**Kick-off: small arc-welding robot arm**

Small fabrication shops and the integrators who equip them want a six-axis arm for short seams on brackets and frames. We will sell it from our catalogue, for use with our existing controller cabinet. Plan for 300 arms a year.

**Work**
- Payload 6 kg (torch, bracket and sensor), with its centre 50 mm in front of the tool flange.
- Wrist centre reaches from 400 mm or less to at least 950 mm from the vertical axis.
- The column turns at least ±150°. The three main axes reach 150°/s, the wrist axes 300°/s.
- Repeatability ±0.2 mm at the flange.
- No axis may drop when power is cut.

**Place**
- Floor-mounted on existing cell frames: four M16 anchors on a 300 mm square.
- The column's tail stays within 300 mm of the vertical axis, since cells stand against walls.
- Not over 170 kg; customers lift it with a small hoist.
- Weld spatter and grinding dust all day, two shifts.

**Interfaces**
- Tool flange to ISO 9409-1-40-4-M6.
- The cabinet gives 200 V three-phase, for 2,800 W of drives in all. Its two cables need MS3102 receptacles at the base: shell 36 with 48 contacts, and shell 28 with 37.
- The optional wire feeder hangs on a shaft through a 42 mm cross bore behind the elbow.

**Service**
- The arm's cables can be changed on site without unbolting a joint.
- A joint's zero can be found again without measuring gear.

**Cost**
- Factory cost below €9,000 without the cabinet.

**Means**
We have saws, lathes, mills, a large router, grinders, gear cutting, laser, press brake, welding, 3D printing and finishing. Regular suppliers cover foundry work of every kind, forging, heat treatment, extrusion, stamping, plastic and rubber moulding, circuit boards and catalogue drives.

**Design reasoning**

**1. What each axis must hold**

The worst pose is the arm stretched out level. I estimate the links with their drives at 14 kg (upper arm), 13 kg (elbow), 5 kg (forearm) and 3 kg (wrist).

- Shoulder J2: 9.81 × (14×0.20 + 13×0.44 + 5×0.80 + 3×0.99 + 6×1.14) ≈ 219 N·m.
- Elbow J3: 9.81 × (13×0.035 + 5×0.395 + 3×0.585 + 6×0.735) ≈ 84 N·m.
- Wrist bend J5: the load's lever is √(230² + 37²) = 233 mm. So 59 N × 0.233 m + 2.4 N·m for the wrist itself ≈ 16 N·m. Forearm roll J4 sees the same with the hand bent sideways.

**2. Reach without a linkage**

The shoulder stands 160 mm in front of the column's axis. The upper arm is 405 mm long. The wrist centre lies 485 mm forward of the elbow and 135 mm above it. Reach is 160 + 405 + √(485² + 135²) = 1,068 mm. With the elbow folded down by 83°, the wrist comes in to 362 mm at shoulder height.

A parallel linkage would keep the elbow motor down at the shoulder, but would restrict folding. That motor weighs 3 kg and costs J2 only 3 × 9.81 × 0.405 = 12 N·m, so it rides on the elbow. The upper arm hangs on one side, and the forearm runs in the middle plane.

**3. Column: cables through the middle**

A motor in line with J1 would be simpler, but would force the cables outside, where spatter falls and the turn winds them up. I use a hollow cycloidal reducer, ratio 32.5, with a 44 mm cable tube through it. The 750 W motor stands upright 106 mm behind the axis and drives through 20 and 86 teeth. The tail then swings at about 270 mm.



**4. Shoulder and elbow: stiff reducers**

At a 1.09 m lever, 0.2 mm is 0.6 arc-minute. An ordinary planetary gearbox with 3 arc-minutes of backlash would move the flange by 0.95 mm. Both joints therefore get cycloidal reducers with coaxial motors.

| Axis | Motor | Total ratio | Rated / peak N·m | Speed |
|---|---|---|---|---|
| J1 | 750 W | 140 | 260 / 780 | 170°/s |
| J2 | 1,000 W | 90 | 345 / 1,020 | 190°/s |
| J3 | 750 W | 120 | 230 / 610 | 190°/s |
| J4 | 100 W | 83 | 18 / 54 | 370°/s |
| J5 | 100 W | 80 | 18 / 51 | 375°/s |
| J6 | 100 W | 50 | 11 / 23 | 600°/s |

J2's ratio uses the motor almost fully: 190/6 × 90 = 2,850 rpm of 3,000. Its case is held by friction: 18 M6 screws × 12 kN × 0.15 × 73.5 mm = 2,380 N·m, above the reducer's shock rating of 2,060.

**5. Wrist: a motor at each axis**

Shafts nested through the forearm would lighten the wrist, but they need bevel gears and fill the space for cables. The J6 motor weighs 0.65 kg and adds about 0.5 N·m at J5, so it lies inside the wrist body. The price is a 180 mm hand, with its axis 37 mm above the bend axis.

J4 and J5 drive through dry toothed belts, because their motors lie beside or behind the axis. All three axes use strain-wave units. The J4 bearing carries about 55 N·m at rest against 187 allowed in running.

**6. Castings, because of the cost**

Milling these hollow links from solid wastes metal and hours, and die-casting tools don't pay back at 300 a year. Sand casting gives closed sections from cheap patterns.

- The base is cast iron. The turret is ductile iron, since it takes the blows of the stops.
- Every cast link above it is aluminium A356, which saves motor torque and hoist load.
- The upper arm is a box, open mainly at the cable rings round its two joints, at one 80 mm window and at two small hatches, so that it resists twist.

Castings mostly have 1.2° of draft, and 2 mm of stock on machined faces. The centring bores of reducer and motor at J2, and again at J3, are cut from one side in one set-up.

**7. Cables that can be changed in place**

Five cables loop round the base drum, rise through J1 and are gripped above it. Two of them, and a signal cable that goes on from the battery board, pass J2 and J3 through ring-shaped rooms in the upper arm, with slack loops between. The glands there have open-sided plates. With J2 at −85° or J3 at 140°, a hatch lies over that joint's gland, so the plates come off sideways.

Four leads pass J4 through an acetal tube and coil 3.5 turns inside the forearm. J5 and J6 plug in under a side cover.

**8. Stops that spare the castings**

At 171° a dog under the turret meets a soft S355 finger, 18 × 12 mm. It yields right through at 12 × 18²/4 × 355 MPa = 345 N·m, or about 9 kN at a 38 mm lever. Two screws free its plate. J2 and J3 stop on urethane buffers.

**9. Finding zero**

Each axis has a reamed hole in both links, and one plain pin lines them up. At J2, 0.02 mm of total play at 89 mm radius is about 0.25 mm at the flange.

**Making**

- Sand cast, then machined: base, turret, upper arm, elbow housing, forearm tube, fork, wrist body, motor hood, oval covers. The longest go on the router.
- Turned: cable tubes, pulleys and their rings, trunnion, wrist nose, tool flange. The two J1 gears are also hobbed and case-hardened.
- Laser-cut: panels, lids, covers, gland plates, stop plate and some gaskets. The other gaskets are die-cut.
- Milled from a block: the mount of the J4 motor.
- Moulded rubber: cable grommets.
- Etched and placed by a supplier: the battery board that keeps the encoders' counts.
- Bought: six braked servo motors with absolute encoders, six reducers, belts, bearings, seals, buffers, connectors and fasteners. Three motor sizes cover six axes.

**Assembly and service**

1. Screw the stop plate to the base. Bolt the J1 reducer under the turret and set both on the base.
2. Fit cable tube, harness holder, J1 motor and J2 drive.
3. Build the elbow with its J3 and J4 drives. Bolt on the upper arm, then the elbow.
4. Fit the forearm tube. Build fork and wrist on the bench, grip the four wrist leads in the fork's gland, pass them through J4 and bolt the fork to the tube.
5. Thread the other cables with bare contacts, click on the plugs, and tighten clips and glands.
6. Fill with grease, fit the covers, test earthing and brakes, and set the zeros.

**Check against the brief**

- Payload: met for holding. J2 needs 219 of 345 N·m, J3 84 of 230, J4 and J5 need 16 of 18. The wire feeder isn't in these sums; its mass must be asked of the buyer. In motion: to be tested, once the mean torque of J4 and J5 over a weld cycle is worked out.
- Reach: met, 362 to 1,068 mm.
- Turn: met, ±170° from the base's own front. Missed toward the box where the base is turned against a wall, see Tail.
- Speeds: met by the motors' top speeds, 170°/s on the slowest main axis and 370°/s on the slowest wrist axis; with full load to be tested.
- Repeatability: to be tested.
- Holding without power: every motor has a brake; holding torque to be tested.
- Anchors, receptacles, feeder bore: met, with four 18 mm holes on a 300 mm square, shell 36 with 48 contacts and shell 28 with 37, and a 42 mm cross bore.
- Flange: met. The front disc is turned to 50 mm h8 over a length of 9 mm, since some tools centre on its outside; a disc as wide as the nose's 62 mm bore would be 12 mm too large for them. Behind it stays a 62 mm collar, 3 mm thick, which shields the gap between flange and nose from spatter.
- Tail: met for the turning column, about 270 mm. The fixed connector box of the base reaches 301 mm, and cables need room behind it. The mounting instructions have the base bolted down a quarter turn round against a wall, as its square of anchors allows, so that box and cables lie along the wall. The 20° that J1 can't reach then lie on that side. From straight off the wall the column turns only 170 − 90 = 80° toward the box, short of the 150° asked, and 260° the other way, so the instructions have the box point to the side where no work stands. This miss stays open: the buyer must say whether 80° will do there. If not, the box must be redrawn to keep itself and its cables within 300 mm.
- Mass: met by estimate, 145 kg of 170; to be weighed. For the hoist, the turret has two M12 threads for eyebolts; the pose in which the arm hangs level is still to be found.
- Drive power: met, 1,000 + 2×750 + 3×100 = 2,800 W.
- Spatter and dust: all lids and covers but the one under the base have gaskets; to be tested. The 1 mm running gaps between the upper arm and its neighbours have no seal in the model yet, and need one. The two zero holes through the back of the upper arm and the three tooling holes through the base's deck open into cable rooms, and need plugs.
- Cable change: missed for the wrist's four leads, whose gland in the fork's root is reached only with the fork unbolted from the forearm tube. For the others to be tried on the first arm: the hatches give access to the glands of J2 and J3, but the two clips in the base face downward, behind the connector opening, and must move nearer to it if a key can't reach them. For the wrist's leads, the forearm tube must get an opening with a gasketed cover just behind its front flange before release; its size for fingers, key and the leads' coil, and the stiffness it costs the tube, have to be worked out. The model doesn't have this opening and cover yet.
- Zeroing: met, with one pin per axis.
- Cost: not costed; the parts list must be priced against the €9,000. Sand castings, catalogue drives and shared motor sizes serve it.

Weak spots that remain:
- J4 and J5 have little margin, so a load that sits further out must be lighter than 6 kg.
- The wrist bends 150° down but only 110° up, because of its offset.
- The J1 stop finger bends in a crash, so its plate is inspected after every overrun and renewed.
- The front J2 buffer may be squeezed by half in a full-speed crash, and is also renewed. Its force on the castings has to be calculated.
- The life of the twisting cables is unproven. This stays open until they pass a twist test at the buyer's two-shift duty.

design.py (build123d, millimetres) builds the pieces and their assembly, and ends with product, the parts list, where each made piece names the folder of its shop programs. Part 1 of 4:

FILE: design.py
"""The arm points along -x; shoulder and elbow motors face -y."""
import functools
import math
from typing import NamedTuple

from build123d import *


class Ring(NamedTuple):
    """A circle of screws or pins."""
    circle: float
    count: int
    size: int
    length: int
    start: float = 0


class Key(NamedTuple):
    """A parallel key to DIN 6885."""
    side: float
    length: float
    sunk: float  # its depth in the shaft
    room: float  # the depth of the hub's keyway
    at: float  # its middle, from the shaft's end


class Motor(NamedTuple):
    """A servo motor: its flange lies at z = 0 and its shaft points along +z."""
    frame: float
    corners: float
    notch: float
    flange: float
    spigot: tuple  # diameter, height
    shaft: tuple  # diameter, length
    key: Key
    bolts: Ring
    ends: tuple  # where stator, brake and encoder end behind the flange
    socket: tuple  # power socket: across, behind the flange
    plug: tuple  # power plug: length, width, height
    seal: tuple  # oil seal in the spigot: bore, outside, width


class Reducer(NamedTuple):
    """A reducer: its case seats at z = 0 and its output points along +z. Rounds are (diameter, from, to)."""
    case: tuple
    bolts: Ring
    output: tuple
    out_bolts: Ring
    dowel: Ring
    drive: tuple
    bore: tuple
    ratio: float


class Gear(NamedTuple):
    module: float
    teeth: int
    start: float
    end: float


class Gland(NamedTuple):
    """A rubber grommet that two screws squeeze under an oval plate."""
    size: tuple  # length, width
    screws: tuple
    plate: float
    cables: tuple  # diameter, place


class Receptacle(NamedTuple):
    """A flange receptacle MS3102 to MIL-DTL-5015."""
    shell: int
    flange: float
    thread: float
    barrel: float
    holes: tuple  # their square, their diameter, the screws' size
    pins: tuple  # radius and count of each circle
    key: tuple  # position, angle


class Seat(NamedTuple):
    """A stepped bore below the face at place: steps are (diameter, depth), with FIT where it is finished and has a lead-in."""
    place: Location
    steps: tuple


class Holes(NamedTuple):
    """Like holes below the faces at places. kind: drill, eased (drilled, with its mouth chamfered), tap, ream, flat (a counterbore) or sink (a countersink)."""
    kind: str
    places: list
    d: float
    depth: float


# Shop standards
FIT, DRAFT, STOCK, LEAD_IN, EDGE, PLAY = True, 1.2, 2, 0.8, 0.5, 0.04
FINE_PITCH = {16: 1}
PITCH = {3: 0.5, 4: 0.7, 5: 0.8, 6: 1, 8: 1.25, 10: 1.5, 12: 1.75} | FINE_PITCH
CLEARANCE = {3: 3.4, 4: 4.5, 5: 5.5, 6: 6.6, 8: 9, 10: 11}
CAP_HEAD = {3: (5.5, 2.5), 4: (7, 3), 5: (8.5, 4), 6: (10, 5), 8: (13, 6), 10: (16, 8), 12: (18, 10)}  # ISO 4762: diameter, key
SUNK_HEAD, BUTTON_HEAD = 2.24, (1.9, 0.55)  # ISO 10642 and ISO 7380, as multiples of the size
CORD, GROOVE = 2, (2.6, 1.55)  # O-ring cord; its groove's width and depth
WASHER = {8: (8.4, 16, 1.6), 10: (10.5, 20, 2)}  # ISO 7089, 300 HV: bore, outside, thickness
LARGE_KEY, SMALL_KEY = Key(6, 22, 3.5, 2.8, 14), Key(2, 14, 1.2, 1, 9)
BACKLASH, TIGHT, SHRUNK, FLOAT, PILOT_PLAY = 0.1, 0.02, 0.07, 0.5, 0.02  # the spigots of motors and reducers are h6, their seats H7
# Every dowel stands beside a pilot, and only clocks its joint: it is a diamond pin, pressed in with its two lands across the radius, and takes 0.11 of error in its distance from the pilot.
# Its shank is p6. Its head is so much under its hole; the lands as a part of its diameter; the angle of its flanks
DIAMOND_PLAY, DIAMOND_LAND, DIAMOND_FLANK = 0.05, 0.2, 30
PIN_SEAT = 5  # the holes of the small pins are blind, so that each is captive in its joint
TRUNK, WRIST_TRUNK, LEAD, CABLE_GRIP = 7, 8, 4, 0.4  # diameters of the cables; a grommet's holes are so much narrower
WAY, WAY_INSET = (30, 14), 1  # the slots beside J2 and J3, which open into the reducers' recesses
GASKET, PLATE_GASKET, GASKET_LIP = (1, 0.8), (2, 1.6), 0.2  # rubber sheet as cut and as squeezed; its bite on a motor
# A gland grips the three cables that cross J2 or J3: two screws squeeze a rubber grommet between two steel plates, in a milled pocket.
# The plates are open toward the reducer, which closes the pocket: so the cables lie close to it, and the gland comes off them sideways
GLAND, GLAND_PLATE, GLAND_RUBBER, GLAND_SLOT = (53, 15), 2, (6, 5.2), (29, 11)
GLAND_PITCH, GLAND_INSET, GLAND_SCREWS, GLAND_FLOOR, GLAND_BOSS = 9.5, 1.5, ((-21, 0), (21, 0)), 61, 45
GLAND_CABLES = ((TRUNK, -GLAND_PITCH), (WRIST_TRUNK, 0), (TRUNK, GLAND_PITCH))  # J3 power, wrist trunk, signal trunk
# The glands on the moving side of J1 and J4 are screwed down on to spacers, which let the rubber be squeezed by a fifth. Their holes in metal are wider than the cables by so much, and lined with rubber
GROMMET_THICK, GLAND_SPACER, CABLE_ROOM, COLLAR_PLAY = 5, (4.3, 8, 4), 2.5, 0.2
BUFFER, BUFFER_STUD, BUFFER_BOSS, BUFFER_Y = (40, 20), (10, 12), 42, 102  # the urethane buffers of J2 and J3 stand in the plane of the upper arm
# Each axis has two reamed holes, one in each link, that take one pin in line at its zero: the pins of J1, J4 and J5, of J2 and J3, and of J6
ZERO_PIN, LONG_ZERO_PIN, FINE_ZERO_PIN, ZERO_DEEP = 4, 6, 3, 5

# Frames with z along an axis of the robot
UP, FLIP, ALONG_Y, ALONG_X = Location(), Rot(180, 0, 0), Rot(-90, 0, 0), Plane.YZ.location
FORWARD = ALONG_X * FLIP


def on(axis, height, way=1):
    """The face at a height along an axis, looking up (1) or down (-1) that axis."""
    return axis * Pos(0, 0, height) * (UP if way > 0 else FLIP)


def spots(axis, points, height, way=1):
    return [on(axis * Pos(x, y), height, way) for x, y in points]


def polar(radius, angle):
    return radius * math.cos(math.radians(angle)), radius * math.sin(math.radians(angle))


def round_of(axis, ring, height, way=1):
    return spots(axis, [polar(ring.circle / 2, ring.start + 360 * k / ring.count) for k in range(ring.count)], height, way)


def grid(xs, ys):
    return [(x, y) for x in xs for y in ys]


def radial(axis, radius, angle, height):
    """A face that looks away from an axis."""
    return on(axis, height) * Rot(0, 0, angle) * Rot(0, 90, 0) * Pos(0, 0, radius)


def way_axis(axis, way):
    """The frame of a cable way: x runs round the joint, and y toward its axis."""
    return axis * Rot(0, 0, way[1]) * Pos(way[0], 0) * Rot(0, 0, 90)


def buffer_seat(x, z, angle, y=BUFFER_Y):
    return Pos(x, y, z) * Rot(0, 90 - angle, 0)


def tapped(places, size, engaged):
    """Threads that go two pitches past the tips of their screws."""
    return Holes("tap", places, size, round(engaged + 2 * PITCH[size], 1))


def cleared(places, size, depth):
    return Holes("drill", places, CLEARANCE[size], depth)


def sunk(places, size, depth):
    return Holes("sink", places, size, depth)


def zero_hole(place, depth=ZERO_DEEP, pin=ZERO_PIN):
    return Holes("ream", [place], pin, depth)


# ---- Axes
SHOULDER_FORWARD, SHOULDER_HIGH, UPPER_ARM, ELBOW_RISE, FOREARM, WRIST_RISE, HAND = 160, 420, 405, 135, 485, 37, 180
ELBOW_FRONT = -153
SHOULDER = Pos(-SHOULDER_FORWARD, 0, SHOULDER_HIGH)
ELBOW = SHOULDER * Pos(0, 0, UPPER_ARM)
FOREARM_ROOT = ELBOW * Pos(ELBOW_FRONT, 0, ELBOW_RISE)
WRIST = ELBOW * Pos(-FOREARM, 0, ELBOW_RISE)
J2_AXIS = SHOULDER * ALONG_Y  # in the turret
J4_AXIS = Pos(0, 0, ELBOW_RISE) * FORWARD  # in the elbow housing
J6_AXIS = Pos(0, 0, WRIST_RISE) * FORWARD  # in the wrist body

LARGE_PLUG, SMALL_PLUG, LAMP_PLUG, PLUG_RIM, PLUG_NOSE = (20, 16, 10), (14, 11, 7), (16, 7, 7), 2, 3  # a plug's nose is its body less the rim
# Each plug on the two socket blocks fits its own socket only: size, whether it carries signals, and where its coding rib stands; the rib's width and height
PLUGS = {"J5 power": (SMALL_PLUG, False, -1.5), "J6 power": (SMALL_PLUG, False, 1.5), "J5 signal": (SMALL_PLUG, True, -1.5), "J6 signal": (SMALL_PLUG, True, 1.5), "Lamp": (LAMP_PLUG, False, 0)}
CODING_RIB = (1.6, 1)
MOTOR_1000 = Motor(136, 164, 25, 12, (110, 6), (22, 45), LARGE_KEY, Ring(145, 4, 8, 25, 45), (100, 135, 160), (15, -45), LARGE_PLUG, (22, 35, 7))
MOTOR_750 = Motor(80, 104, 16, 8, (70, 3), (19, 35), LARGE_KEY, Ring(90, 4, 5, 16, 45), (72, 97, 123), (-16, -42), LARGE_PLUG, (19, 30, 7))
MOTOR_100 = Motor(40, 54, 8, 5, (30, 2.5), (8, 25), SMALL_KEY, Ring(46, 2, 4, 12, 45), (58, 80, 97), (6.5, -50), SMALL_PLUG, (8, 18, 5))
SMALL_SOCKET = (-6.5, -88)  # the encoder socket of the 100 W motor: across, behind the flange
ENCODER_CAP = ((0, 135), (59, 135), (59, 141), (48, 141), (48, 160, 13), (0, 160))
CAP_LUG, ENCODER_LUG = (86, 36, 16), (56, 22, 26)  # reach from the axis, width, length
J1_REDUCER = Reducer(((182, -12, 0), (222, 0, 22), (182, 22, 50)), Ring(204, 8, 10, 35, 22.5), (150, -10, 56), Ring(120, 6, 10, 30), Ring(120, 1, 8, 20, 30), (74, -20, 50), (56, -20, 50), 32.5)
J2_REDUCER = Reducer(((134, -32, 0), (159, 0, 16), (134, 16, 24)), Ring(147, 18, 6, 25, 10), (112, -30, 33), Ring(88, 10, 10, 50), Ring(88, 1, 8, 20, 18), (34, -44, 24), (22, -44, -9), 90)
J3_REDUCER = Reducer(((110, -27, 0), (133, 0, 16), (108, 16, 23)), Ring(122, 12, 6, 30, 15), (92, -25, 32), Ring(74, 10, 8, 50), Ring(74, 1, 8, 20, 18), (32, -40, 22), (19, -40, -10), 120)
J4_REDUCER = Reducer(((72, -10, 0), (90, 0, 8), (72, 8, 28)), Ring(81, 8, 4, 16, 22.5), (64, -8, 36), Ring(50, 6, 5, 16), Ring(50, 1, 4, 10, 30), (34, -14, 28), (22, -14, 28), 50)
J5_REDUCER = Reducer(((34, -9, -6), (80, -6, 0), (66, 0, 13)), Ring(73, 6, 3, 12, 30), (54, -3, 17), Ring(27, 8, 4, 12, 22.5), Ring(44, 1, 4, 10, 270), (20, -7, 6), (), 80)
J6_REDUCER = Reducer(((62, 0, 22),), Ring(55, 6, 3, 30), (34, 2, 27), Ring(17, 4, 4, 20), Ring(25, 1, 4, 10, 45), (20, -6, 15), (8, -6, 14), 50)
CASE_DOWELS = {unit: Ring(unit.bolts.circle, 1, 6, 20, angle) for unit, angle in ((J2_REDUCER, 180), (J3_REDUCER, 90))}
# A cycloidal unit's dowel is pressed into its output. No anvil backs the output of a strain-wave unit: its dowel is pressed into the piece that it drives
CYCLOIDAL = (J1_REDUCER, J2_REDUCER, J3_REDUCER)
J1_SPIGOT, J5_SHAFT_END, RACE, GREASE_BORE = (90, 5), -29, 1.5, 12
FACE_RING = {J1_REDUCER: 96, J2_REDUCER: 52, J3_REDUCER: 52}  # bores of the O-rings on the output faces
J1_GREASE_WAYS = Ring(83, 3, 4, 0)  # through the carrier, from the cycloid discs down to the outlet

# ---- Base
BASE_PLATE, BASE_CORNER, BASE_THICK, DRUM_D, DRUM_TOP, DRUM_BORE = 350, 20, 23, 329, 157, 300
ANCHORS, ANCHOR_D = grid((-150, 150), (-150, 150)), 18  # for M16 anchor bolts
BOX_WIDE, BOX_WALL, BOX_FLOOR, BOX_TOP, BOX_REAR, BOX_SLOPE, BOX_ROOT = 230, 9, 17, 140, 301, 93, 100
DECK, DECK_PAD, DECK_UNDER = (82, 98), 168, 84  # the deck that carries the J1 reducer
TURRET_SEAT = 158
DECK_SEAT = TURRET_SEAT - J1_REDUCER.output[2]
FLOOR_RECESS, FLOOR_COVER, FLOOR_SCREWS = (326, 6), (324, 2), Ring(312, 6, 4, 8, 30)
PANEL_FACE = Pos(BOX_REAR - BOX_SLOPE / 2, 0, BOX_TOP - BOX_SLOPE / 2) * Rot(0, 45, 0)
PANEL, PANEL_WINDOW, PANEL_SCREWS = (116, 190, 4), (80, 150), grid((-49, 49), (-84, 0, 84))
PANEL_GASKET, PANEL_SPACER = 3, (5.3, 8, 2)  # the spacers (bore, outside, length) let the foam be squeezed by a third
PANEL_SOCKETS, PANEL_EARTH = ((0, 20), (0, -48)), [(0, 62)]  # motor cable, control cable
EARTH_LUG, EARTH_WASHER, EARTH_NUT = (10, 0.8, 17, 4.5), (10, 1), (8, 4.7)  # lug: ring, thickness, reach, barrel
# Receptacles MS3102 to MIL-DTL-5015: insert 36-10 with thread 2 1/4-16 for the motor cable, insert 28-21 with thread 1 3/4-18 for the control cable
MOTOR_SOCKET = Receptacle(36, 63.5, 57.15, 52.4, (49.2, 4.4, 4), ((3.3, 3), (8.8, 9), (14.3, 15), (19.8, 21)), ("N", 0))
CONTROL_SOCKET = Receptacle(28, 50.8, 44.45, 41.3, (39.7, 3.7, 3), ((0, 1), (5, 6), (10, 12), (15, 18)), ("W", 80))
RECEPTACLES, SOCKET_FLANGE, SOCKET_HIGH, SOCKET_BEHIND, SOCKET_PLAY = (MOTOR_SOCKET, CONTROL_SOCKET), 3.2, 22, 14, 0.7
BASE_EARTH = [(112, 75)]
# The J1 stop: at 171 degrees a cast dog under the turret meets the sleeve on the finger of a soft steel plate. In a crash the finger bends; the dog reaches only over its tip,
# so that the lever stays long. The plate lies in a channel on top of the connector box, whose cheeks take the blow. With J1 at 90 degrees, two screws free it and it slides out to the rear
STOP_DOG, STOP_FINGER, STOP_SLEEVE = (117, 135, 18, 146), (124, 18, 5), (126, 16, 2, 0.4)  # dog: from radius, to radius, width, down to; finger: tip, width, root radius; sleeve: from x, length, wall, grip
STOP_PLATE, STOP_SEAT, STOP_CHEEK, STOP_PLAY = (168, BOX_REAR - BOX_SLOPE, 64, 12), 142, 25, 0.4  # plate: from x, to x, width, thickness
STOP_SCREWS, STOP_FRONT = grid((196,), (-18, 18)), 136  # the channel begins inside the drum
J1_TUBE_D, J1_TUBE_BORE, J1_TUBE_FLANGE, J1_TUBE_LONG, J1_TUBE_GROOVE = 52, 44, (78, 4), 148, 6
J1_TUBE_SCREWS, J1_TUBE_CONE = Ring(66, 3, 4, 10, 60), (1.75, 6)  # the cone opens the lip seal
BASE_CLIPS, BASE_CLIP_SEAT, CLIP_PAD = [(106, -28), (106, 28)], 55, 16
J1_FRAME = on(UP, TURRET_SEAT, -1)
BASE_UNDER = Seat(on(UP, 0, -1), (FLOOR_RECESS, (142, DECK_UNDER)))
BASE_TOP = Seat(on(UP, DECK_SEAT), ((J1_SPIGOT[0], J1_SPIGOT[1] + 2, FIT), (J1_TUBE_D, DECK_SEAT - DECK_UNDER + 1, FIT)))
BASE_MOUTH = Seat(on(UP, DECK_UNDER, -1), ((J1_TUBE_D, 2, FIT),))  # leads the cable tube's O-ring in from below
J1_DRAIN, J1_DRAIN_LONG, J1_DRAIN_RIB, J1_ZERO = radial(UP, 163, 90, 93), 121, 22, 152  # the grease leaves under the reducer
TOOLING_HOLES = Ring(224, 3, 6, 0, 60)  # hold the casting while it is machined
BASE_TOOLING = [cleared(round_of(UP, TOOLING_HOLES, DECK[1]), TOOLING_HOLES.size, DECK[1] - DECK[0] + 2)]
BASE_HOLES = [
    Holes("eased", spots(UP, ANCHORS, BASE_THICK), ANCHOR_D, BASE_THICK + 3),
    cleared(round_of(J1_FRAME, J1_REDUCER.out_bolts, J1_REDUCER.output[2], -1), 10, 20),
    Holes("ream", round_of(J1_FRAME, J1_REDUCER.dowel, J1_REDUCER.output[2], -1), 8, 11),
    tapped(round_of(UP, J1_TUBE_SCREWS, DECK_UNDER, -1), 4, 6),
    tapped(round_of(UP, FLOOR_SCREWS, FLOOR_RECESS[1], -1), 4, 6),
    tapped(spots(PANEL_FACE, PANEL_SCREWS, 0), 5, BOX_WALL),
    tapped(spots(UP, STOP_SCREWS, STOP_SEAT), 6, STOP_SEAT - BOX_TOP + BOX_WALL),
    tapped([J1_DRAIN], 12, 12), Holes("drill", [J1_DRAIN], 10.3, J1_DRAIN_LONG), zero_hole(radial(UP, 162, 180, J1_ZERO), 13),
    tapped(spots(UP, BASE_EARTH, DECK[0], -1), 5, 6.5),
    tapped(spots(UP, BASE_CLIPS, BASE_CLIP_SEAT, -1), 4, 7)]

# ---- Turret
# z; front x; the crease's x, near y and far y; rear x; near y; far y; x of the widest line; fullness; height of the ribs
TURRET_ROWS = ((161, -185, -114, -146, 146, 185, -185, 185, 0, 2, 0), (180, -184, -113, -145, 145, 184, -184, 184, 0, 2, 0),
               (196, -178, -110, -141, 141, 180, -181, 180, 0, 2, 0), (211, -165, -103, -134, 131, 171, -176, 171, -2, 2, 0),
               (240, -173, -126, -126, 100, 146, -163, 132, -12, 2, 3), (280, -187, -160, -114, 73, 108, -143, 86, -35, 2.2, 3),
               (310, -198, -186, -105, 72, 79, -127, 77, -55, 2.4, 2), (340, -208, -204, -96, 71, 50, -112, 75, -72, 2.7, 0),
               (380, -208, -204, -89, 69, 11, -97, 73, -90, 3, 0), (430, -208, -204, -82, 67, -38, -89, 71, -110, 3.5, 0),
               (485, -200, -196, -76, 65, -92, -82, 69, -140, 3.5, 0))
TURRET_RIBS, CREASE_ANGLE = 6, 52
TURRET_WALL, TURRET_FLOOR, TURRET_CEILING = 9, 171, 468
SHOULDER_D, SHOULDER_ENDS, SHOULDER_POCKET, SHOULDER_RELIEF, END_PLATE = 196, (-97, 80), 170, 202, 3
REAR_NECK, REAR_BLOCK, REAR_TOP, LID_THICK = (40, 180), (149, 238, 242), 245, 2  # from x, width; from x, to x, width
REAR_WINDOW, LID_SCREWS = (206, 171, 235), grid((-111, 111), (176, 230))  # width, from z, to z
LIFT_BOSSES, LIFT_BOSS_D, LIFT_BOSS_Z = ((15, -111), (15, 60)), 34, (270, 408)
TOP_LUG, STOP_RIB_Y = ((18, 36), 22, 537), (64, 75)
# The rear buffer of J2 stands on a post beside the hood, and stops the arm from full speed before the elbow reaches the hood
LARGE_BUFFER, POST_D, POST_X, POST_Y, POST_TOP = (55, 55), 61, 108, 108, 258
J2_BUFFERS, J2_BUFFER_LUG = [buffer_seat(-146.5, 245.5, 144), buffer_seat(POST_X, POST_TOP, 93, POST_Y)], 55  # the arm meets them at 156 and -90.5 degrees
STOP_RIB = ((-204, 335), (-203, 300), (-186, 258), (-150, 232), (-120, 335))
HOOD_SIDE = ((46.5, 245), (223, 245), (221, 305, 12), (150, 352, 12), (46.5, 352))  # the cover of the J1 motor
HOOD_WIDE, HOOD_WALL, HOOD_FLANGE, HOOD_SCREWS = 131, 4, (236, 154, 6), grid((90, 170), (-71, 71))
HOOD_NOTCH, HOOD_WINDOW = (43, 156), (205, 110, 342)  # from x, width; to x, width, to z
HOOD_RIM, HOOD_MOUTH, HOOD_SEAL = REAR_TOP + PANEL_SPACER[2], (112, 345), 5  # it stands on foam and spacers; width and top of its open front
HOOD_SPOT, HOOD_SPOT_OUT, HOOD_SEAT = 32, 11, HOOD_RIM + 4.5  # the milled seats of its screws run out at the flange's edge: diameter, centre beyond the screw, height
HOOD_SPOTS = [(x, y + math.copysign(HOOD_SPOT_OUT, y)) for x, y in HOOD_SCREWS]
GEAR_CASE, GEAR_BOSS, PINION_CASE, J1_SEAT_D = (236, 213), (116, 228), (116, 222), 226  # diameter, top
J1_WHEEL, J1_PINION = Gear(2, 86, 9, 27), Gear(2, 20, 0, 20)
J1_MOTOR_X, J1_MOTOR_SEAT = J1_WHEEL.module * (J1_WHEEL.teeth + J1_PINION.teeth) / 2, 220
J1_WHEEL_Z, J1_PINION_Z, J1_PINION_HUB, J1_WHEEL_SCREWS = 175, 183, (32, 29), Ring(65, 6, 5, 30)
J1_BEARING, J1_SEAL = (80, 100, 10), (52, 68, 8)  # bearing 6816, lip seal: bore, outside, width
J1_WHEEL_HUB, J1_WHEEL_PILOT, J1_WHEEL_SHOULDER, J1_WHEEL_SCREW_SEAT = 90, 3, (86, 30), 26
J2_SEAT, J2_MOTOR_SEAT, J2_CASE, J2_CABLE_WAY = 56, 0, (168, 162, 172), (87.5, 20)  # way: radius, angle
SHOULDER_PLATE_SCREWS, SHOULDER_PLATE_NOTCH = Ring(183, 4, 3, 12, 45), (87, 38)
J1_MOTOR = Pos(J1_MOTOR_X, 0, J1_MOTOR_SEAT) * Rot(0, 180, 0)
J2_FRAME, J2_MOTOR = on(J2_AXIS, J2_SEAT), on(J2_AXIS, J2_MOTOR_SEAT)
J2_WAY = way_axis(J2_AXIS, J2_CABLE_WAY)
J1_INLET, J1_INLET_LONG, J1_INLET_RIB = radial(UP, 185.5, 90, 192), 98, (22, 186, 205)  # grease goes in at the centre gear; rib: width, to y, top
NIPPLE = (10, 5.5, 11, 6.5, 10.5)  # DIN 71412 A: thread, its length, across flats, ball, height
J2_DRAIN, J2_ZERO = radial(J2_AXIS, SHOULDER_D / 2, 160, 14), [polar(89, -120)]  # the zero pin goes through the back of the arm into the barrel's end, where no cable ever lies
HOLDER_D, HOLDER_THICK, HOLDER_SCREWS, HOLDER_SPACER = 70, 6, grid((48,), (-20, 20)), (4.3, 8, 8)
HOLDER_CABLES = [polar(12, 72 * k) for k in range(5)]  # J1 power, J3 power, wrist trunk, J2 power, signal trunk
TURRET_GLAND = Gland((68, 42), grid((-27, 27), (0,)), HOLDER_THICK, tuple(zip((TRUNK, TRUNK, WRIST_TRUNK, TRUNK, TRUNK), HOLDER_CABLES)))
TURRET_EARTH, TURRET_EARTH_SEAT, LID_EARTH = (184, 10), 177, (95, -18)  # a strap between these two bonds the lid, and with it the board's screen plane
TURRET_UNDER = Seat(J1_FRAME, ((J1_REDUCER.case[0][0], 14, FIT), (180, 47), (J1_BEARING[1], 58, FIT), (J1_SEAL[1], 66, FIT), (58, 71)))
TURRET_TOP = Seat(Pos(J1_MOTOR_X, 0, GEAR_BOSS[1]), ((106, GEAR_BOSS[1] - J1_MOTOR_SEAT), (MOTOR_750.spigot[0], 13, FIT), (52, 52)))
TURRET_FAR = Seat(on(J2_AXIS, SHOULDER_ENDS[1]), ((161, SHOULDER_ENDS[1] - J2_SEAT), (J2_REDUCER.case[0][0], 58, FIT), (MOTOR_1000.spigot[0], SHOULDER_ENDS[1] - J2_MOTOR_SEAT + 1, FIT)))
TURRET_NEAR = Seat(on(J2_AXIS, J2_MOTOR_SEAT - STOCK, -1), ((166, STOCK), (MOTOR_1000.spigot[0], STOCK + 2, FIT)))
SHOULDER_FACED = 214  # the barrel's end and the hump of its gland
TURRET_HOLES = [
    tapped(round_of(J1_FRAME, J1_REDUCER.bolts, 0), 10, 13),
    tapped(round_of(J1_MOTOR, MOTOR_750.bolts, 0, -1), 5, 8),
    tapped(spots(UP, HOLDER_SCREWS, GEAR_BOSS[1]), 4, 6),
    tapped(round_of(J2_FRAME, J2_REDUCER.bolts, 0), 6, 9), Holes("ream", round_of(J2_FRAME, CASE_DOWELS[J2_REDUCER], 0), 6, 11),
    tapped(spots(UP, [TURRET_EARTH], TURRET_EARTH_SEAT), 5, 6.2),
    tapped(round_of(J2_MOTOR, MOTOR_1000.bolts, 0, -1), 8, 13),
    tapped(round_of(J2_AXIS, SHOULDER_PLATE_SCREWS, SHOULDER_ENDS[0], -1), 3, 7.5),
    tapped(spots(UP, HOOD_SCREWS, REAR_TOP), 5, 10),
    tapped(spots(ALONG_X, LID_SCREWS, REAR_BLOCK[1]), 4, 6),
    tapped(spots(UP, LIFT_BOSSES, LIFT_BOSS_Z[1]), 12, 20),  # for M12 eyebolts
    tapped(spots(J2_WAY, GLAND_SCREWS, GLAND_FLOOR), 4, 7), tapped(J2_BUFFERS, *BUFFER_STUD),
    tapped([J1_INLET], *NIPPLE[:2]), Holes("drill", [J1_INLET], 8.5, J1_INLET_LONG), tapped([J2_DRAIN], 6, 6), Holes("drill", [J2_DRAIN], 5, 45),
    zero_hole(radial(UP, STOP_DOG[1], 180, J1_ZERO)), zero_hole(*spots(J2_AXIS, J2_ZERO, SHOULDER_ENDS[1]), 2 * ZERO_DEEP, LONG_ZERO_PIN)]
BOARD, BOARD_Z, BOARD_SCREWS, STANDOFF = (170, 50, 1.6), 203, grid((-79, 0, 79), (-20,)) + grid((-79, 0, 79), (20,)), (4.2, 10)
BOARD_SOCKETS, BOARD_CELL = {"trunk in": (56, 13), "J2": (22, 13), "J1": (-22, 13), "trunk on": (-56, 13)}, (-38, -12)
CELL_PEGS = (2.64, [(BOARD_CELL[0] - 23.24 * side, BOARD_CELL[1] + 6 * side) for side in (-1, 1)])  # of the AA cell holder

# ---- Upper arm, about the shoulder
ARM_Y, ARM_ENDS = (81, 123), (100, 86)
# The arm is a closed box against torsion: its crowned back makes thick plates over the ring rooms, and has only small windows
ARM_BACK, ARM_CROWN_INSET, ARM_WALL, ARM_ROOM_Y = 137, 18, 6, (88, 114, 130)
ARM_FRONT = ((-87, 76), (-71, 124), (-59, 180), (-55, 250), (-58, 297), (-70, 350))
ARM_REAR = ((100, 320), (108, 205), (105, 110))
ARM_TANGENTS = ((168, 198), (12, -2))  # angles at which the front and the rear edge leave the two ends
ARM_HUBS, ARM_HUB_FACE, HUB_DISH = (126, 106), 84, ((54, 46), 32)
ARM_PANEL, ARM_PANEL_CORNER, ARM_PANEL_INSET = ((-69, 116), (-48, 212), (-44, 310), (96, 310), (104, 212), (101, 116)), 24, 4  # the raised middle of the back
ARM_FLANKS = ((-70, -30, 134, 260), (90, 110, 128, 297))  # where the panel stands out of the crown, its edge is broken: from x, to x, from z, to z
ARM_WINDOW_AT, ARM_WINDOW, ARM_COVER, ARM_COVER_HOLES = (44, 200), (80, 16), (102, 7, 3), grid((-44, 44), (-44, 44))  # side, corner, thickness
ARM_COVER_SCREWS = [(ARM_WINDOW_AT[0] + x, ARM_WINDOW_AT[1] + z) for x, z in ARM_COVER_HOLES]
ARM_CLIP, CLIP_SEAT, ARM_EARTH, EARTH_SEAT = (73, 198), 91, (24, 198), 94
ARM_STOP_PAD = (240, -166, 168)  # the front wall swells inward where it meets the front buffer of J2: diameter and centre of the arc
# The slack of the three cables, below and above their clip: wound round the hubs with the buffers pressed in, they need 440 and 415 mm
ARM_LOOPS = ((86, 100), (-48, 90), (-38, 156), (89, 156), (89, 240), (-38, 240), (-40, 300), (22, 328))
ARM_LANES, HUB_LANES, J3_ZERO = (93, 100.7, 108.4), (80, 66), [polar(74.5, 110)]  # y of the cables, and their radii round the hubs; the zero pin stands as at J2
J3_SEAT, J3_MOTOR_SEAT, J3_CABLE_WAY = 57, 10, (74.5, 270)
ARM_JOINTS = ((ALONG_Y, J2_REDUCER, J2_SEAT), (Pos(0, 0, UPPER_ARM) * ALONG_Y, J3_REDUCER, J3_SEAT))
# The outer wall of each ring room is milled and its rim rounded: it passes the cables at 6 mm (J2) and 5 mm (J3). Where the room opens into the arm, the core chamfers the rim's back
RING_WALL, RING_EDGE, RING_FLOOR, RING_CHAMFER, RING_OPENINGS = 4, 2, ARM_ROOM_Y[1] - 1, 5, ((-140, 115), (20, 105))  # openings: from angle, over
# With J2 at -85 degrees or J3 at 140, a covered window lies over that joint's gland, and the harness is changed with the links in place
SERVICE_POSE, HATCH_WINDOW, HATCH_FLARE, HATCH, HATCH_SCREWS = (-85, 140), (60, 26), 3, (88, 46), grid((-37, 37), (0,))
HATCHES = [way_axis(axis, (radius, angle + turned)) for (axis, _, _), (radius, angle), turned in zip(ARM_JOINTS, (J2_CABLE_WAY, J3_CABLE_WAY), SERVICE_POSE)]
ARM_NEAR = [Seat(on(axis, ARM_HUB_FACE, -1), ((unit.output[0], seat + unit.output[2] - ARM_HUB_FACE, FIT),)) for axis, unit, seat in ARM_JOINTS]
# Ten screws of class 12.9 on washers hold 2,300 N m at J2 and 1,200 at J3 by friction, with 160 MPa on the casting
ARM_COUNTERBORES = [Holes("flat", round_of(axis, unit.out_bolts, ARM_BACK), WASHER[unit.out_bolts.size][1] + 1, unit.out_bolts.size + 3) for axis, unit, _ in ARM_JOINTS]
ARM_MOUTHS = [*((holes.places, holes.d) for holes in ARM_COUNTERBORES), *(([on(axis, ARM_BACK)], d) for (axis, _, _), d in zip(ARM_JOINTS, HUB_DISH[0]))]  # their edges are broken
ARM_PLUGS = [on(axis, ARM_BACK - HUB_DISH[1]) for axis, _, _ in ARM_JOINTS]
SIDE = Plane.XZ.location  # x and z as seen from -y; its own z is -y
ARM_HOLES = [
    *(cleared(round_of(axis, unit.out_bolts, seat + unit.output[2], -1), unit.out_bolts.size, 39) for axis, unit, seat in ARM_JOINTS),
    *(Holes("ream", round_of(axis, unit.dowel, seat + unit.output[2], -1), 8, 11) for axis, unit, seat in ARM_JOINTS),
    tapped(spots(SIDE, ARM_COVER_SCREWS, -ARM_BACK, -1), 4, 7),
    tapped(spots(SIDE, [ARM_CLIP], -CLIP_SEAT, -1), 4, 5),
    tapped(spots(SIDE, [ARM_EARTH], -EARTH_SEAT, -1), 5, 6.2),
    *(zero_hole(*spots(axis, at, ARM_BACK), ARM_BACK - ARM_ROOM_Y[1] + 1, LONG_ZERO_PIN) for (axis, _, _), at in zip(ARM_JOINTS, (J2_ZERO, J3_ZERO))),
    *(tapped(spots(hatch, HATCH_SCREWS, ARM_BACK), 4, 7) for hatch in HATCHES),
    tapped(ARM_PLUGS, 6, 16)]

# ---- Elbow housing, about the elbow
ELBOW_PARTING, ELBOW_ENDS, ELBOW_TOP, ELBOW_COVER_THICK, ELBOW_COVER_EDGE = 40, (-42, 80), 188, 6, 4
ELBOW_BARREL, ELBOW_FACED = ((0, 82), (81, 82), (82, 40), (80.4, -36), (77.5, -44), (0, -44)), 190
ELBOW_PLAN = ((-153, -57, 8), (-30, -57, 5), (-30, -24, 5), (44, -24, 5), (44, 37, 5), (-46, 125, 8), (-153, 125, 8))
ELBOW_COVER_PLAN = (*ELBOW_PLAN[:5], (1, 79, 5), (-11, 79, 5), (-11, 91, 5), *ELBOW_PLAN[5:])  # the notch leaves the rear buffer its stroke
ELBOW_BOX, ELBOW_BOX_Y = ((-160, 87), (-62, 87), (-62, 40), (26, 40), (26, 196), (-160, 196)), (-24, 79)
ELBOW_CHEEK, ELBOW_CHEEK_Y = ((-160, 90, 4), (7, 90, 4), (-33, 196), (-160, 196)), (-24, -57)
ELBOW_BAY, ELBOW_BAY_Y = ((-160, 115), (-64, 115, 8), (-38, 164), (-2, 196), (-160, 196)), (78, 125)
ELBOW_BACK, ELBOW_BACK_Y = ((0, 40), (56, 40), (56, 159), (0, 159)), (-24, 50)
ELBOW_WEB, ELBOW_WEB_Y = ((-153, 96), (-153, 83), (-112, 66, 60), (-86, 8, 40), (-84, -22), (0, -22), (0, 96)), (-20, 50)
EYE, EYE_D, EYE_BORE = (32, 159), 71, 42  # for the shaft of a wire feeder
ELBOW_ROOM_PLAN = ((-130, -51, 6), (-39, -51, 5), (-39, -18, 5), (3, -18, 5), (3, 73, 5), (-147, 73), (-147, 54), (-130, 54))
BAY_ROOM, BAY_ROOM_Y, ELBOW_FLOOR = ((-147, 122, 5), (-69, 122, 5), (-47, 163), (-47, 196), (-147, 196)), (60, 117), 95
ELBOW_WELL, ELBOW_SHAFT = ((-62, 64), (50, 64, 6), (50, 131, 6), (-20, 131), (-62, 100)), ((30, 0), (51, 0), (50, 70), (30, 70))
WEB_ROOM, WEB_ROOM_Y = ((-134, 86), (-105, 73), (-79, 16), (-69, 16), (-60, 38), (-40, 59), (-40, 86)), (-10, 40)
# The core runs on into the tail of the cheek and into the corner between floor and barrel, and keeps their walls even
CHEEK_ROOM, CHEEK_ROOM_Y = ((-50, ELBOW_FLOOR), (-2, ELBOW_FLOOR, 4), (-30, 168, 4), (-50, 168)), (-51, -16)
CORNER_ROOM, CORNER_ROOM_Y = ((-55, 104), (-55, 56, 3), (-34, 74, 4), (-34, 88), (-20, 88), (-20, 104)), (40, 72)
ELBOW_WELL_Y, ELBOW_SHAFT_Y, ELBOW_POCKET = (-16, 44), (-16, 7), 116
J3_BUFFERS, J3_BUFFER_LUGS = [buffer_seat(-114.5, 67, -77), buffer_seat(-49, 142.5, -28)], (56, 4)  # they meet the arm at -84 and 146 degrees
BUFFER_SOCKET = (26, 24)  # the metal round a buffer's stud: diameter, depth
ELBOW_COVER_SCREWS, COVER_BOSS = [(-144, -48), (-144, 116), (-53, 116), (-40, -48), (10, 20)], 14
ELBOW_PLATE_D, ELBOW_PLATE_SCREWS, ELBOW_PLATE_NOTCH = 155, Ring(136, 4, 3, 12, 45), (57, 24)
LAMP_AT, LAMP_FOOT, LAMP_LENS = (-122, 74), (26, 9), (23, 19)
LAMP_THREAD, LAMP_NUT = (16, 24), (24, 8)  # M16 x 1 and its length; ISO 4035
J4_SEAT, J4_MOTOR_Y, J4_MOTOR_SEAT, J4_PULLEY_AT = 140, 49, 103, 6  # a dry belt HTD 220-5M drives J4
ROLL_TEETH, ROLL_PULLEY_D, ROLL_PULLEY_HUB, ROLL_PULLEY_LONG = 30, 46.6, (40, 7), 18
ROLL_PULLEY_FACE, ROLL_PULLEY_PILOT, ROLL_PULLEY_SCREWS, ROLL_PULLEY_WEB = 128, 2, Ring(28, 4, 3, 20, 45), (35, 14)  # web: diameter and height of the screws' seat
MOUNT, MOUNT_EARS, MOUNT_CHANNEL = (42, 44, 5), (72, 8, 8), 47  # J4 motor mount: width, height, thickness; span, height and reach of its ears, and the gap between them
MOUNT_SEAT, MOUNT_SCREWS, MOUNT_SPOT = 130, (3, 29.5), 22  # its screws stand behind the motor's face and beside its axis, in slots that tension the belt
JUNCTION, JUNCTION_AT, JUNCTION_FOOT, JUNCTION_SCREWS = (60, 38, 15), (-32, 5, 102), (-47, 0, -19, 19), grid((-39,), (-11, 11))
JUNCTION_SOCKETS, BLOCK_FOOT = {"J5 power": (-16, -9), "J6 power": (3, 7), "J5 signal": (-16, 7), "J6 signal": (3, -9), "Lamp": (21, -9)}, 4
JUNCTION_BOSSES = [(JUNCTION_AT[0] + x, JUNCTION_AT[1] + y) for x, y in JUNCTION_SCREWS]
ELBOW_CLIP, ELBOW_CLIP_SEAT, J4_ZERO = (-88, -16), 129, [(37, 39)]
J3_FRAME, J3_MOTOR = on(ALONG_Y, J3_SEAT), on(ALONG_Y, J3_MOTOR_SEAT)
J4_FRAME, J4_MOTOR = on(J4_AXIS, J4_SEAT), on(J4_AXIS * Pos(J4_MOTOR_Y, 0), J4_MOTOR_SEAT) * Rot(0, 0, -90)
MOUNT_HOLES = [(MOUNT_SCREWS[0] - J4_MOTOR_SEAT, J4_MOTOR_Y + side * MOUNT_SCREWS[1]) for side in (-1, 1)]
J3_WAY, J3_DRAIN = way_axis(ALONG_Y, J3_CABLE_WAY), radial(ALONG_Y, 81.5, 90, 20)
ELBOW_FAR = Seat(on(ALONG_Y, ELBOW_ENDS[1]), ((135, ELBOW_ENDS[1] - J3_SEAT), (J3_REDUCER.case[0][0], 52, FIT), (MOTOR_750.spigot[0], ELBOW_ENDS[1] - J3_MOTOR_SEAT + 1, FIT)))
ELBOW_NEAR = Seat(on(ALONG_Y, J3_MOTOR_SEAT - STOCK, -1), ((108, STOCK), (MOTOR_750.spigot[0], STOCK + 2, FIT)))
ELBOW_ROLL = Seat(on(J4_AXIS, -ELBOW_FRONT), ((91, 13), (J4_REDUCER.case[0][0], 24, FIT)))
ELBOW_HOLES = {
    "far": [tapped(round_of(J3_FRAME, J3_REDUCER.bolts, 0), 6, 14), tapped(spots(J3_WAY, GLAND_SCREWS, GLAND_FLOOR), 4, 7)],
    "pins": [Holes("ream", round_of(J3_FRAME, CASE_DOWELS[J3_REDUCER], 0), 6, 11), zero_hole(*spots(ALONG_Y, J3_ZERO, ELBOW_ENDS[1]), 2 * ZERO_DEEP, LONG_ZERO_PIN)],
    "near": [tapped(round_of(J3_MOTOR, MOTOR_750.bolts, 0, -1), 5, 8), tapped(round_of(ALONG_Y, ELBOW_PLATE_SCREWS, ELBOW_ENDS[0], -1), 3, 7.5)],
    "front": [tapped(round_of(J4_FRAME, J4_REDUCER.bolts, 0), 4, 10), zero_hole(*spots(J4_AXIS, J4_ZERO, -ELBOW_FRONT))],
    "top": [tapped(spots(UP, ELBOW_COVER_SCREWS, ELBOW_TOP), 4, 9.5)],
    "jig": [tapped(spots(UP, MOUNT_HOLES, MOUNT_SEAT), 4, 8), tapped(spots(UP, JUNCTION_BOSSES, JUNCTION_AT[2]), 4, 8), tapped(spots(UP, [ELBOW_CLIP], ELBOW_CLIP_SEAT), 4, 7),
            tapped(J3_BUFFERS, *BUFFER_STUD), tapped([J3_DRAIN], 6, 6), Holes("drill", [J3_DRAIN], 5, 48)]}

# ---- Forearm tube, along J4 from the front of the elbow housing
TUBE_FLANGE, TUBE_ENDS = (93, 97, 10, 13), (1, 140)  # width, height, corner, to
TUBE_WAIST = ((46.4, 13), (45.5, 36), (42.5, 70), (41.5, 98), (42.6, 128))
FORK_BLOCK, TUBE_NECK = (86, 12, 150), (88, 6)  # the block at the fork's root: side, corner, from x; behind it, the screws' seats are faced in to this diameter by a cutter of this width
TUBE_ROOM = ((0, 33), (38, 33, 4), (35.5, 70), (34.5, 100), (32, 120), (32, 142), (0, 142))
# The last 12 mm of the block are a flange of the tube: four screws draw the fork on to it, on a pilot and a dowel
TUBE_WEB, FORK_SPIGOT, FORK_SCREWS, FORK_DOWEL = 31, (68, 8), Ring(99, 4, 6, 25, 45), Ring(84, 1, 4, 10, 30)
J4_TUBE_D, J4_TUBE_BORE, J4_TUBE_FLANGE, J4_TUBE_LONG = 20, 16, (38, 3), 78
J4_TUBE_SCREWS = Ring(30, 3, 3, 8)
COIL = (25, 3.5, 54, 114)  # the wrist's leads wind and unwind as J4 rolls: radius, turns, from, to
J4_FACE = J4_SEAT + J4_REDUCER.output[2] + ELBOW_FRONT
TUBE_REAR = Seat(on(FORWARD, TUBE_ENDS[0], -1), ((J4_REDUCER.case[2][0] + 2, 16), (J4_REDUCER.output[0], J4_FACE - TUBE_ENDS[0], FIT), (J4_TUBE_D, TUBE_WEB + 2, FIT)))
TUBE_FRONT = Seat(on(FORWARD, TUBE_ENDS[1]), ((FORK_SPIGOT[0], FORK_SPIGOT[1] + 2, FIT),))
TUBE_FLOOR = Seat(on(FORWARD, TUBE_WEB + STOCK), ((61, STOCK),))
TUBE_HOLES = {"rear": [cleared(round_of(FORWARD, J4_REDUCER.out_bolts, J4_FACE, -1), 5, 11), Holes("ream", round_of(FORWARD, J4_REDUCER.dowel, J4_FACE, -1), 4, PIN_SEAT),
                       tapped(round_of(FORWARD, J4_TUBE_SCREWS, J4_FACE, -1), 3, TUBE_WEB - J4_FACE), zero_hole(*spots(FORWARD, J4_ZERO, TUBE_ENDS[0], -1), TUBE_FLANGE[3])],
              "front": [cleared(round_of(FORWARD, FORK_SCREWS, TUBE_ENDS[1]), 6, 15), Holes("ream", round_of(FORWARD, FORK_DOWEL, TUBE_ENDS[1]), 4, PIN_SEAT)]}

# ---- Fork, about the wrist centre
FORK_R, FORK_LONG, FORK_Y = 47, 125, (38.5, 50)
FORK_END = FOREARM + ELBOW_FRONT - TUBE_ENDS[1]
FORK_MOTOR_BORE, FORK_ROOM_END, J5_SEAT, J5_BEARING, J5_BEARING_AT = 64, FORK_END - 9, -45, (50, 65, 7), 42  # bearing 6810
OVAL_COVER = ((47, 0), (46.8, 7), (40, 17), (23, 30))  # radius and height of its rim, shoulder, slope and crown
OVAL_SCREWS, OVAL_SCREW_SEAT = grid((38, 87), (-39, 39)), 5
OVAL_ROOM, OVAL_BOSS = ((43.2, 0), (43, 6), (37, 14.5), (21.5, 26)), 12
MOTOR_PLATE, MOTOR_PLATE_SCREWS, BELT_TRAVEL = (82, 4), Ring(73, 4, 4, 10, 45), 2
PULLEY_TEETH, BELT_PITCH, PULLEY_D, PULLEY_GROOVE = 18, 5, 27.5, (3.1, 2.2)  # HTD 5M: groove width and depth
PULLEY_FLANGE, PULLEY_WIDE, PULLEY_HUB, PULLEY_AT, BELT = (33, 1.5), 10, (18, 19), -55, (9, 1.7)
TRUNNION_BORE, TRUNNION_FLANGE, TRUNNION_PILOT, TRUNNION_SCREWS = 35, (54, 2.5), 3, Ring(42.5, 4, 3, 25, 45)  # the screws of the J5 output pass through its bore
WRIST_BLOCK, WRIST_BLOCK_X, WRIST_BLOCK_FOOT, WRIST_BLOCK_SCREWS = (36, 46, 8), 63, (-6, 6, -34, 34), grid((0,), (-28, 28))  # under the far cover
WRIST_SOCKETS = {"J5 power": (9, 6.5), "J6 power": (-9, 6.5), "J5 signal": (9, -6.5), "J6 signal": (-9, -6.5)}
J5_ZERO = [polar(41, -135)]  # under the far cover, the zero pin goes through the cheek into the side of the wrist body
# The wrist's four leads pass a web in the fork's root, and a gland in a recess of the spigot grips them
FORK_LEADS, FORK_RECESS_D = 5, 48
FORK_GLAND = Gland((44, 26), grid((-16, 16), (0,)), 4, tuple((LEAD, at) for at in grid((-FORK_LEADS, FORK_LEADS), (-FORK_LEADS, FORK_LEADS))))
FORK_RECESS = Seat(on(ALONG_X, FORK_END + FORK_SPIGOT[1]), ((FORK_RECESS_D, GLAND_SPACER[2] + FORK_GLAND.plate),))
FORK_GLAND_AT = on(FORK_RECESS.place, -FORK_RECESS.steps[0][1])
FORK_WEB = FORK_END + FORK_SPIGOT[1] - FORK_RECESS.steps[0][1] - FORK_ROOM_END
# A clip on a spacer grips the two J6 leads on each side of J5: on the far cheek, and on the floor of the wrist's hub
CHEEK_CLIP, HUB_CLIP, HUB_SPACER = ALONG_Y * Pos(34, 24) * Rot(0, 0, -135), ALONG_Y * Pos(-5, 1.5) * Rot(0, 0, -65), (4.3, 8, 22)
J5_FRAME, J5_MOTOR = on(ALONG_Y, J5_SEAT), on(Pos(FORK_LONG, 0, 0) * ALONG_Y, -FORK_Y[1], -1) * Rot(0, 0, 180)

FORK_ROOT, WRIST_BLOCK_AT = on(FORWARD, -FORK_END), on(Pos(WRIST_BLOCK_X, 0, 0) * ALONG_Y, FORK_Y[1])
FORK_NEAR = Seat(on(ALONG_Y, -FORK_Y[1], -1), ((81, J5_SEAT + FORK_Y[1]), (J5_REDUCER.case[2][0], 13, FIT)))
FORK_FAR = Seat(on(ALONG_Y, FORK_Y[1]), ((J5_BEARING[1], FORK_Y[1] - J5_BEARING_AT + FLOAT, FIT), (60, 13)))
FORK_HOLES = {
    "near": [tapped(round_of(J5_FRAME, J5_REDUCER.bolts, 0, -1), 3, 7), tapped(spots(SIDE, OVAL_SCREWS, FORK_Y[1]), 4, 6.2), tapped(round_of(J5_MOTOR, MOTOR_PLATE_SCREWS, 0), 4, 7)],
    "far": [tapped(spots(SIDE, OVAL_SCREWS, -FORK_Y[1], -1), 4, 6.2), tapped(spots(WRIST_BLOCK_AT, WRIST_BLOCK_SCREWS, 0), 4, 6), tapped([on(CHEEK_CLIP, FORK_Y[1])], 4, 6),
            zero_hole(*spots(ALONG_Y, J5_ZERO, FORK_Y[1]), FORK_Y[1] - FORK_Y[0] + 1)],
    "root": [tapped(round_of(FORK_ROOT, FORK_SCREWS, 0, -1), 6, 13), Holes("ream", round_of(FORK_ROOT, FORK_DOWEL, 0, -1), 4, PIN_SEAT),
             tapped(spots(FORK_GLAND_AT, FORK_GLAND.screws, 0), 4, FORK_WEB), Holes("drill", spots(FORK_GLAND_AT, [at for _, at in FORK_GLAND.cables], 0), LEAD + CABLE_ROOM, FORK_WEB + 1)]}

# ---- Wrist body, about the wrist centre; nose and flange along J6
WRIST_HUB, WRIST_BODY, WRIST_BACK = (76, 36.5), (68, 67, 18), ((-110, 1), (24, 1), (24, 27), (-8, 71, 16), (-110, 71))
WRIST_SHOULDERS = (50, 10)  # up to this far from J5 the body is squarer, with this corner radius, and it ends in a step
COLLAR_D, COLLAR, COLLAR_SCREWS, NOSE_SPIGOT = 92, (103, 110, 117), Ring(85, 6, 3, 14), (72, 3)
WRIST_ROOM, WRIST_ROOM_ENDS, HUB_ROOM = (45, 58, 8), (13, 112), (58, -19, 22)
WRIST_CORE = J6_AXIS * Pos(0, 1.5)  # body and room hang below J6, for the plugs of its motor
WRIST_SLEEVE = ((56, 58, 14), 42)  # where the room widens, clear of the hub
WRIST_NAPE = ((-14, 20), (16, 20), (16, 29), (-10, 64), (-14, 64))  # the room behind the J6 motor
NOSE_D, NOSE_END = (78, 66), 167
J6_SEAT, J6_MOTOR_SEAT, J6_SEAL, J6_SEAL_AT, NOSE_POCKET = 127, 115, (42, 62, 7), 153, 58
FLANGE_D, FLANGE_THICK, FLANGE_PILOT = 62, 12, 2
FLANGE_NECK, J6_ZERO = (61, 160.5), (90, 163.7)  # the neck runs in the nose, in front of the seal, and the zero pin goes through the nose into it: diameter, from; angle, height
TOOL_SCREWS, TOOL_DOWEL, TOOL_RECESS, TOOL_DISC = Ring(40, 4, 6, 8, 45), Ring(40, 1, 6, 7, 270), (25, 11), (50, 9)  # holes, recess and front disc (h8) of ISO 9409-1-40-4-M6; the wider collar behind the disc covers the gap to the nose
J5_FACE, J6_FACE, WRIST_SCREW_SEAT = J5_SEAT + J5_REDUCER.output[2], J6_SEAT + J6_REDUCER.output[2], -21
J6_FRAME, J6_MOTOR = on(J6_AXIS, J6_SEAT), on(J6_AXIS, J6_MOTOR_SEAT) * Rot(0, 0, 90)
WRIST_NEAR = Seat(on(ALONG_Y, -WRIST_HUB[1], -1), ((68, 5.5), (J5_REDUCER.output[0], WRIST_HUB[1] + J5_FACE, FIT)))
WRIST_FAR = Seat(on(ALONG_Y, WRIST_HUB[1]), ((J5_BEARING[0], TRUNNION_PILOT, FIT), (TRUNNION_BORE, WRIST_HUB[1] - WRIST_SCREW_SEAT)))
WRIST_FRONT = Seat(on(J6_AXIS, COLLAR[1]), ((NOSE_SPIGOT[0], NOSE_SPIGOT[1] + 0.5, FIT),))
WRIST_HOLES = {"near": [cleared(round_of(ALONG_Y, J5_REDUCER.out_bolts, J5_FACE, -1), 4, 9), Holes("ream", round_of(ALONG_Y, J5_REDUCER.dowel, J5_FACE, -1), 4, PIN_SEAT),
                        tapped([on(HUB_CLIP, J5_FACE, -1)], 4, WRIST_SCREW_SEAT - J5_FACE)],
               "far": [tapped(round_of(ALONG_Y, TRUNNION_SCREWS, WRIST_HUB[1] - TRUNNION_PILOT), 3, 7), zero_hole(*spots(ALONG_Y, J5_ZERO, WRIST_BODY[0] / 2), ZERO_DEEP + 1)],
               "front": [tapped(round_of(J6_AXIS, COLLAR_SCREWS, COLLAR[1]), 3, 7)]}
NOSE_HOLES = {"front": [tapped(round_of(UP, J6_REDUCER.bolts, J6_SEAT), 3, 8), cleared(round_of(UP, COLLAR_SCREWS, COLLAR[2]), 3, 8)],
              "rear": [tapped(round_of(Rot(0, 0, 90), MOTOR_100.bolts, J6_MOTOR_SEAT, -1), 4, 6.5), zero_hole(radial(UP, NOSE_D[1] / 2 + 0.5, *J6_ZERO), pin=FINE_ZERO_PIN)]}
FLANGE_HOLES = {"front": [tapped(round_of(UP, TOOL_SCREWS, HAND), 6, 6), Holes("ream", round_of(UP, TOOL_DOWEL, HAND), 6, TOOL_DOWEL.length),
                          cleared(round_of(UP, J6_REDUCER.out_bolts, HAND - TOOL_RECESS[1]), 4, 17)],
                "rear": [Holes("ream", round_of(UP, J6_REDUCER.dowel, J6_FACE, -1), 4, PIN_SEAT), zero_hole(radial(UP, FLANGE_NECK[0] / 2, *J6_ZERO), ZERO_DEEP + 3, FINE_ZERO_PIN)]}
# Cushioned P-clips, each about 1 mm narrower than its bundle: three trunks, two trunks, the wrist's four leads, the two of J6; band's width and thickness; screw to middle, and the same on the smallest
CLIP_BORE, PAIR_CLIP, WRIST_CLIP, LEAD_CLIP, CLIP_BAND, CLIP_ARM, LEAD_CLIP_ARM = 15, 13, 9, 7, (10, 1.5), 16, 10


# ---- Features

def outline(corners):
    """A polygon; a third number rounds that corner."""
    with BuildSketch() as sketch:
        Polygon(*[corner[:2] for corner in corners], align=None)
        for x, y, radius in (corner for corner in corners if len(corner) > 2):
            fillet(sketch.vertices().sort_by_distance((x, y, 0))[0], radius)
    face = sketch.face()
    return face if face.normal_at().Z > 0 else -face


def oblong(x0, x1, y0, y1, radius=0):
    return outline([(x, y, radius) if radius else (x, y) for x, y in ((x0, y0), (x1, y0), (x1, y1), (x0, y1))])


def centred(width, height, radius=0):
    return oblong(-width / 2, width / 2, -height / 2, height / 2, radius)


def disc(d, x=0, y=0):
    return Pos(x, y) * Face(Wire.make_circle(d / 2))


def slot(length, width):
    with BuildSketch() as sketch:
        SlotOverall(length, width)
    return sketch.face()


def grown(size, by):
    return slot(*(side + 2 * by for side in size))


def pad(axis, face, start, end, taper=0, mode=Mode.ADD):
    """Extrudes a face along an axis from one height to another; a taper narrows it toward the end."""
    way = Plane(axis).z_dir * math.copysign(1, end - start)
    return extrude(on(axis, start) * face, abs(end - start), dir=way, taper=taper, mode=mode)


def cut(axis, face, start, end):
    return pad(axis, face, start, end, mode=Mode.SUBTRACT)


def drawn(axis, face, parting, *ends):
    """A cast prism, with draft from the parting to each end."""
    for end in ends:
        pad(axis, face, parting, end, DRAFT)


def turn(axis, corners, mode=Mode.ADD, arc=360):
    """Revolves (radius, height) corners about an axis."""
    return revolve(axis * SIDE * outline(corners), Axis(axis.position, Plane(axis).z_dir), arc, mode=mode)


def rounds(steps, grow=0, mode=Mode.ADD):
    for d, start, end in steps:
        pad(UP, disc(d + 2 * grow), start - grow, end + grow, mode=mode)


def seat_profile(seat):
    corners, top = [(0, 0)], 0
    for d, depth, *fit in seat.steps:
        corners += [(d / 2 + LEAD_IN, -top), (d / 2, -top - LEAD_IN)] if fit else [(d / 2, -top)]
        corners.append((d / 2, -depth))
        top = depth
    return [*corners, (0, -top)]


def cutter(corners):
    return Solid.revolve(SIDE * outline(corners), 360, Axis.Z)


def bore(*seats):
    add([seat.place * cutter(seat_profile(seat)) for seat in seats], clean=False, mode=Mode.SUBTRACT)


def drill_size(holes):
    """Diameter and depth of the drill that opens these holes."""
    if holes.kind == "tap":
        return round(holes.d - PITCH[holes.d] + 0.01, 1), round(holes.depth + 2 * PITCH[holes.d], 1)
    if holes.kind == "ream":
        return round(holes.d - (0.2 if holes.d <= 13 else 0.5), 1), holes.depth + 0.5
    return CLEARANCE[holes.d] if holes.kind == "sink" else holes.d, holes.depth


def hole_profile(holes):
    (d, depth), r = drill_size(holes), holes.d / 2
    head = SUNK_HEAD * r
    mouth = {"tap": [(r, 0), (r, -holes.depth), (d / 2, -holes.depth)], "ream": [(r, 0), (r, -holes.depth), (d / 2, -holes.depth)],
             "sink": [(head + 1, 1), (d / 2, d / 2 - head)], "eased": [(r + LEAD_IN, 0), (r, -LEAD_IN)]}.get(holes.kind, [(r, 0)])
    point = 0 if holes.kind == "flat" else 0.3 * d
    return [(0, mouth[0][1] + 0.5), (mouth[0][0], mouth[0][1] + 0.5), *mouth[holes.kind != "sink":], (d / 2, -depth), (0, -depth - point)]


def drill(*sets):
    tools = [(holes.places, cutter(hole_profile(holes))) for holes in sets]
    if tools:
        add([place * tool for places, tool in tools for place in places], clean=False, mode=Mode.SUBTRACT)


def break_mouths(places, d):
    cone = cutter(((0, 0), (d / 2 + EDGE, 0), (d / 2 - EDGE, -2 * EDGE), (0, -2 * EDGE)))
    add([place * cone for place in places], clean=False, mode=Mode.SUBTRACT)


def bevel(place, edge):
    """What a chamfer takes off round a face at place, with the metal on its +z side; edge(inset) is its outline."""
    with BuildPart(mode=Mode.PRIVATE) as waste:
        pad(place, edge(-4 * EDGE), -EDGE, 2 * EDGE)
        loft([on(place, z) * edge(EDGE - z) for z in (-EDGE, 2 * EDGE)], ruled=True, mode=Mode.SUBTRACT)
    return waste.part


def every(holes_by_side):
    return [holes for sets in holes_by_side.values() for holes in sets]


def stepped(steps, inside=False, edge=EDGE):
    """The (radius, height) line of (diameter, from, to) steps, with every outer edge broken."""
    line, way = [], 1 if inside else -1
    for k, (d, start, end) in enumerate(steps):
        r = d / 2
        first = k == 0 or way * (steps[k - 1][0] - d) > 2 * EDGE
        last = k == len(steps) - 1 or way * (steps[k + 1][0] - d) > 2 * EDGE
        line += [(r + way * edge, start), (r, start + edge)] if first else [(r, start)]
        line += [(r, end - edge), (r + way * edge, end)] if last else [(r, end)]
    return line


def spun(profile):
    """Revolves a turned piece's outside and inside lines about z."""
    outside, inside = profile
    turn(UP, [*outside, *inside[::-1]])
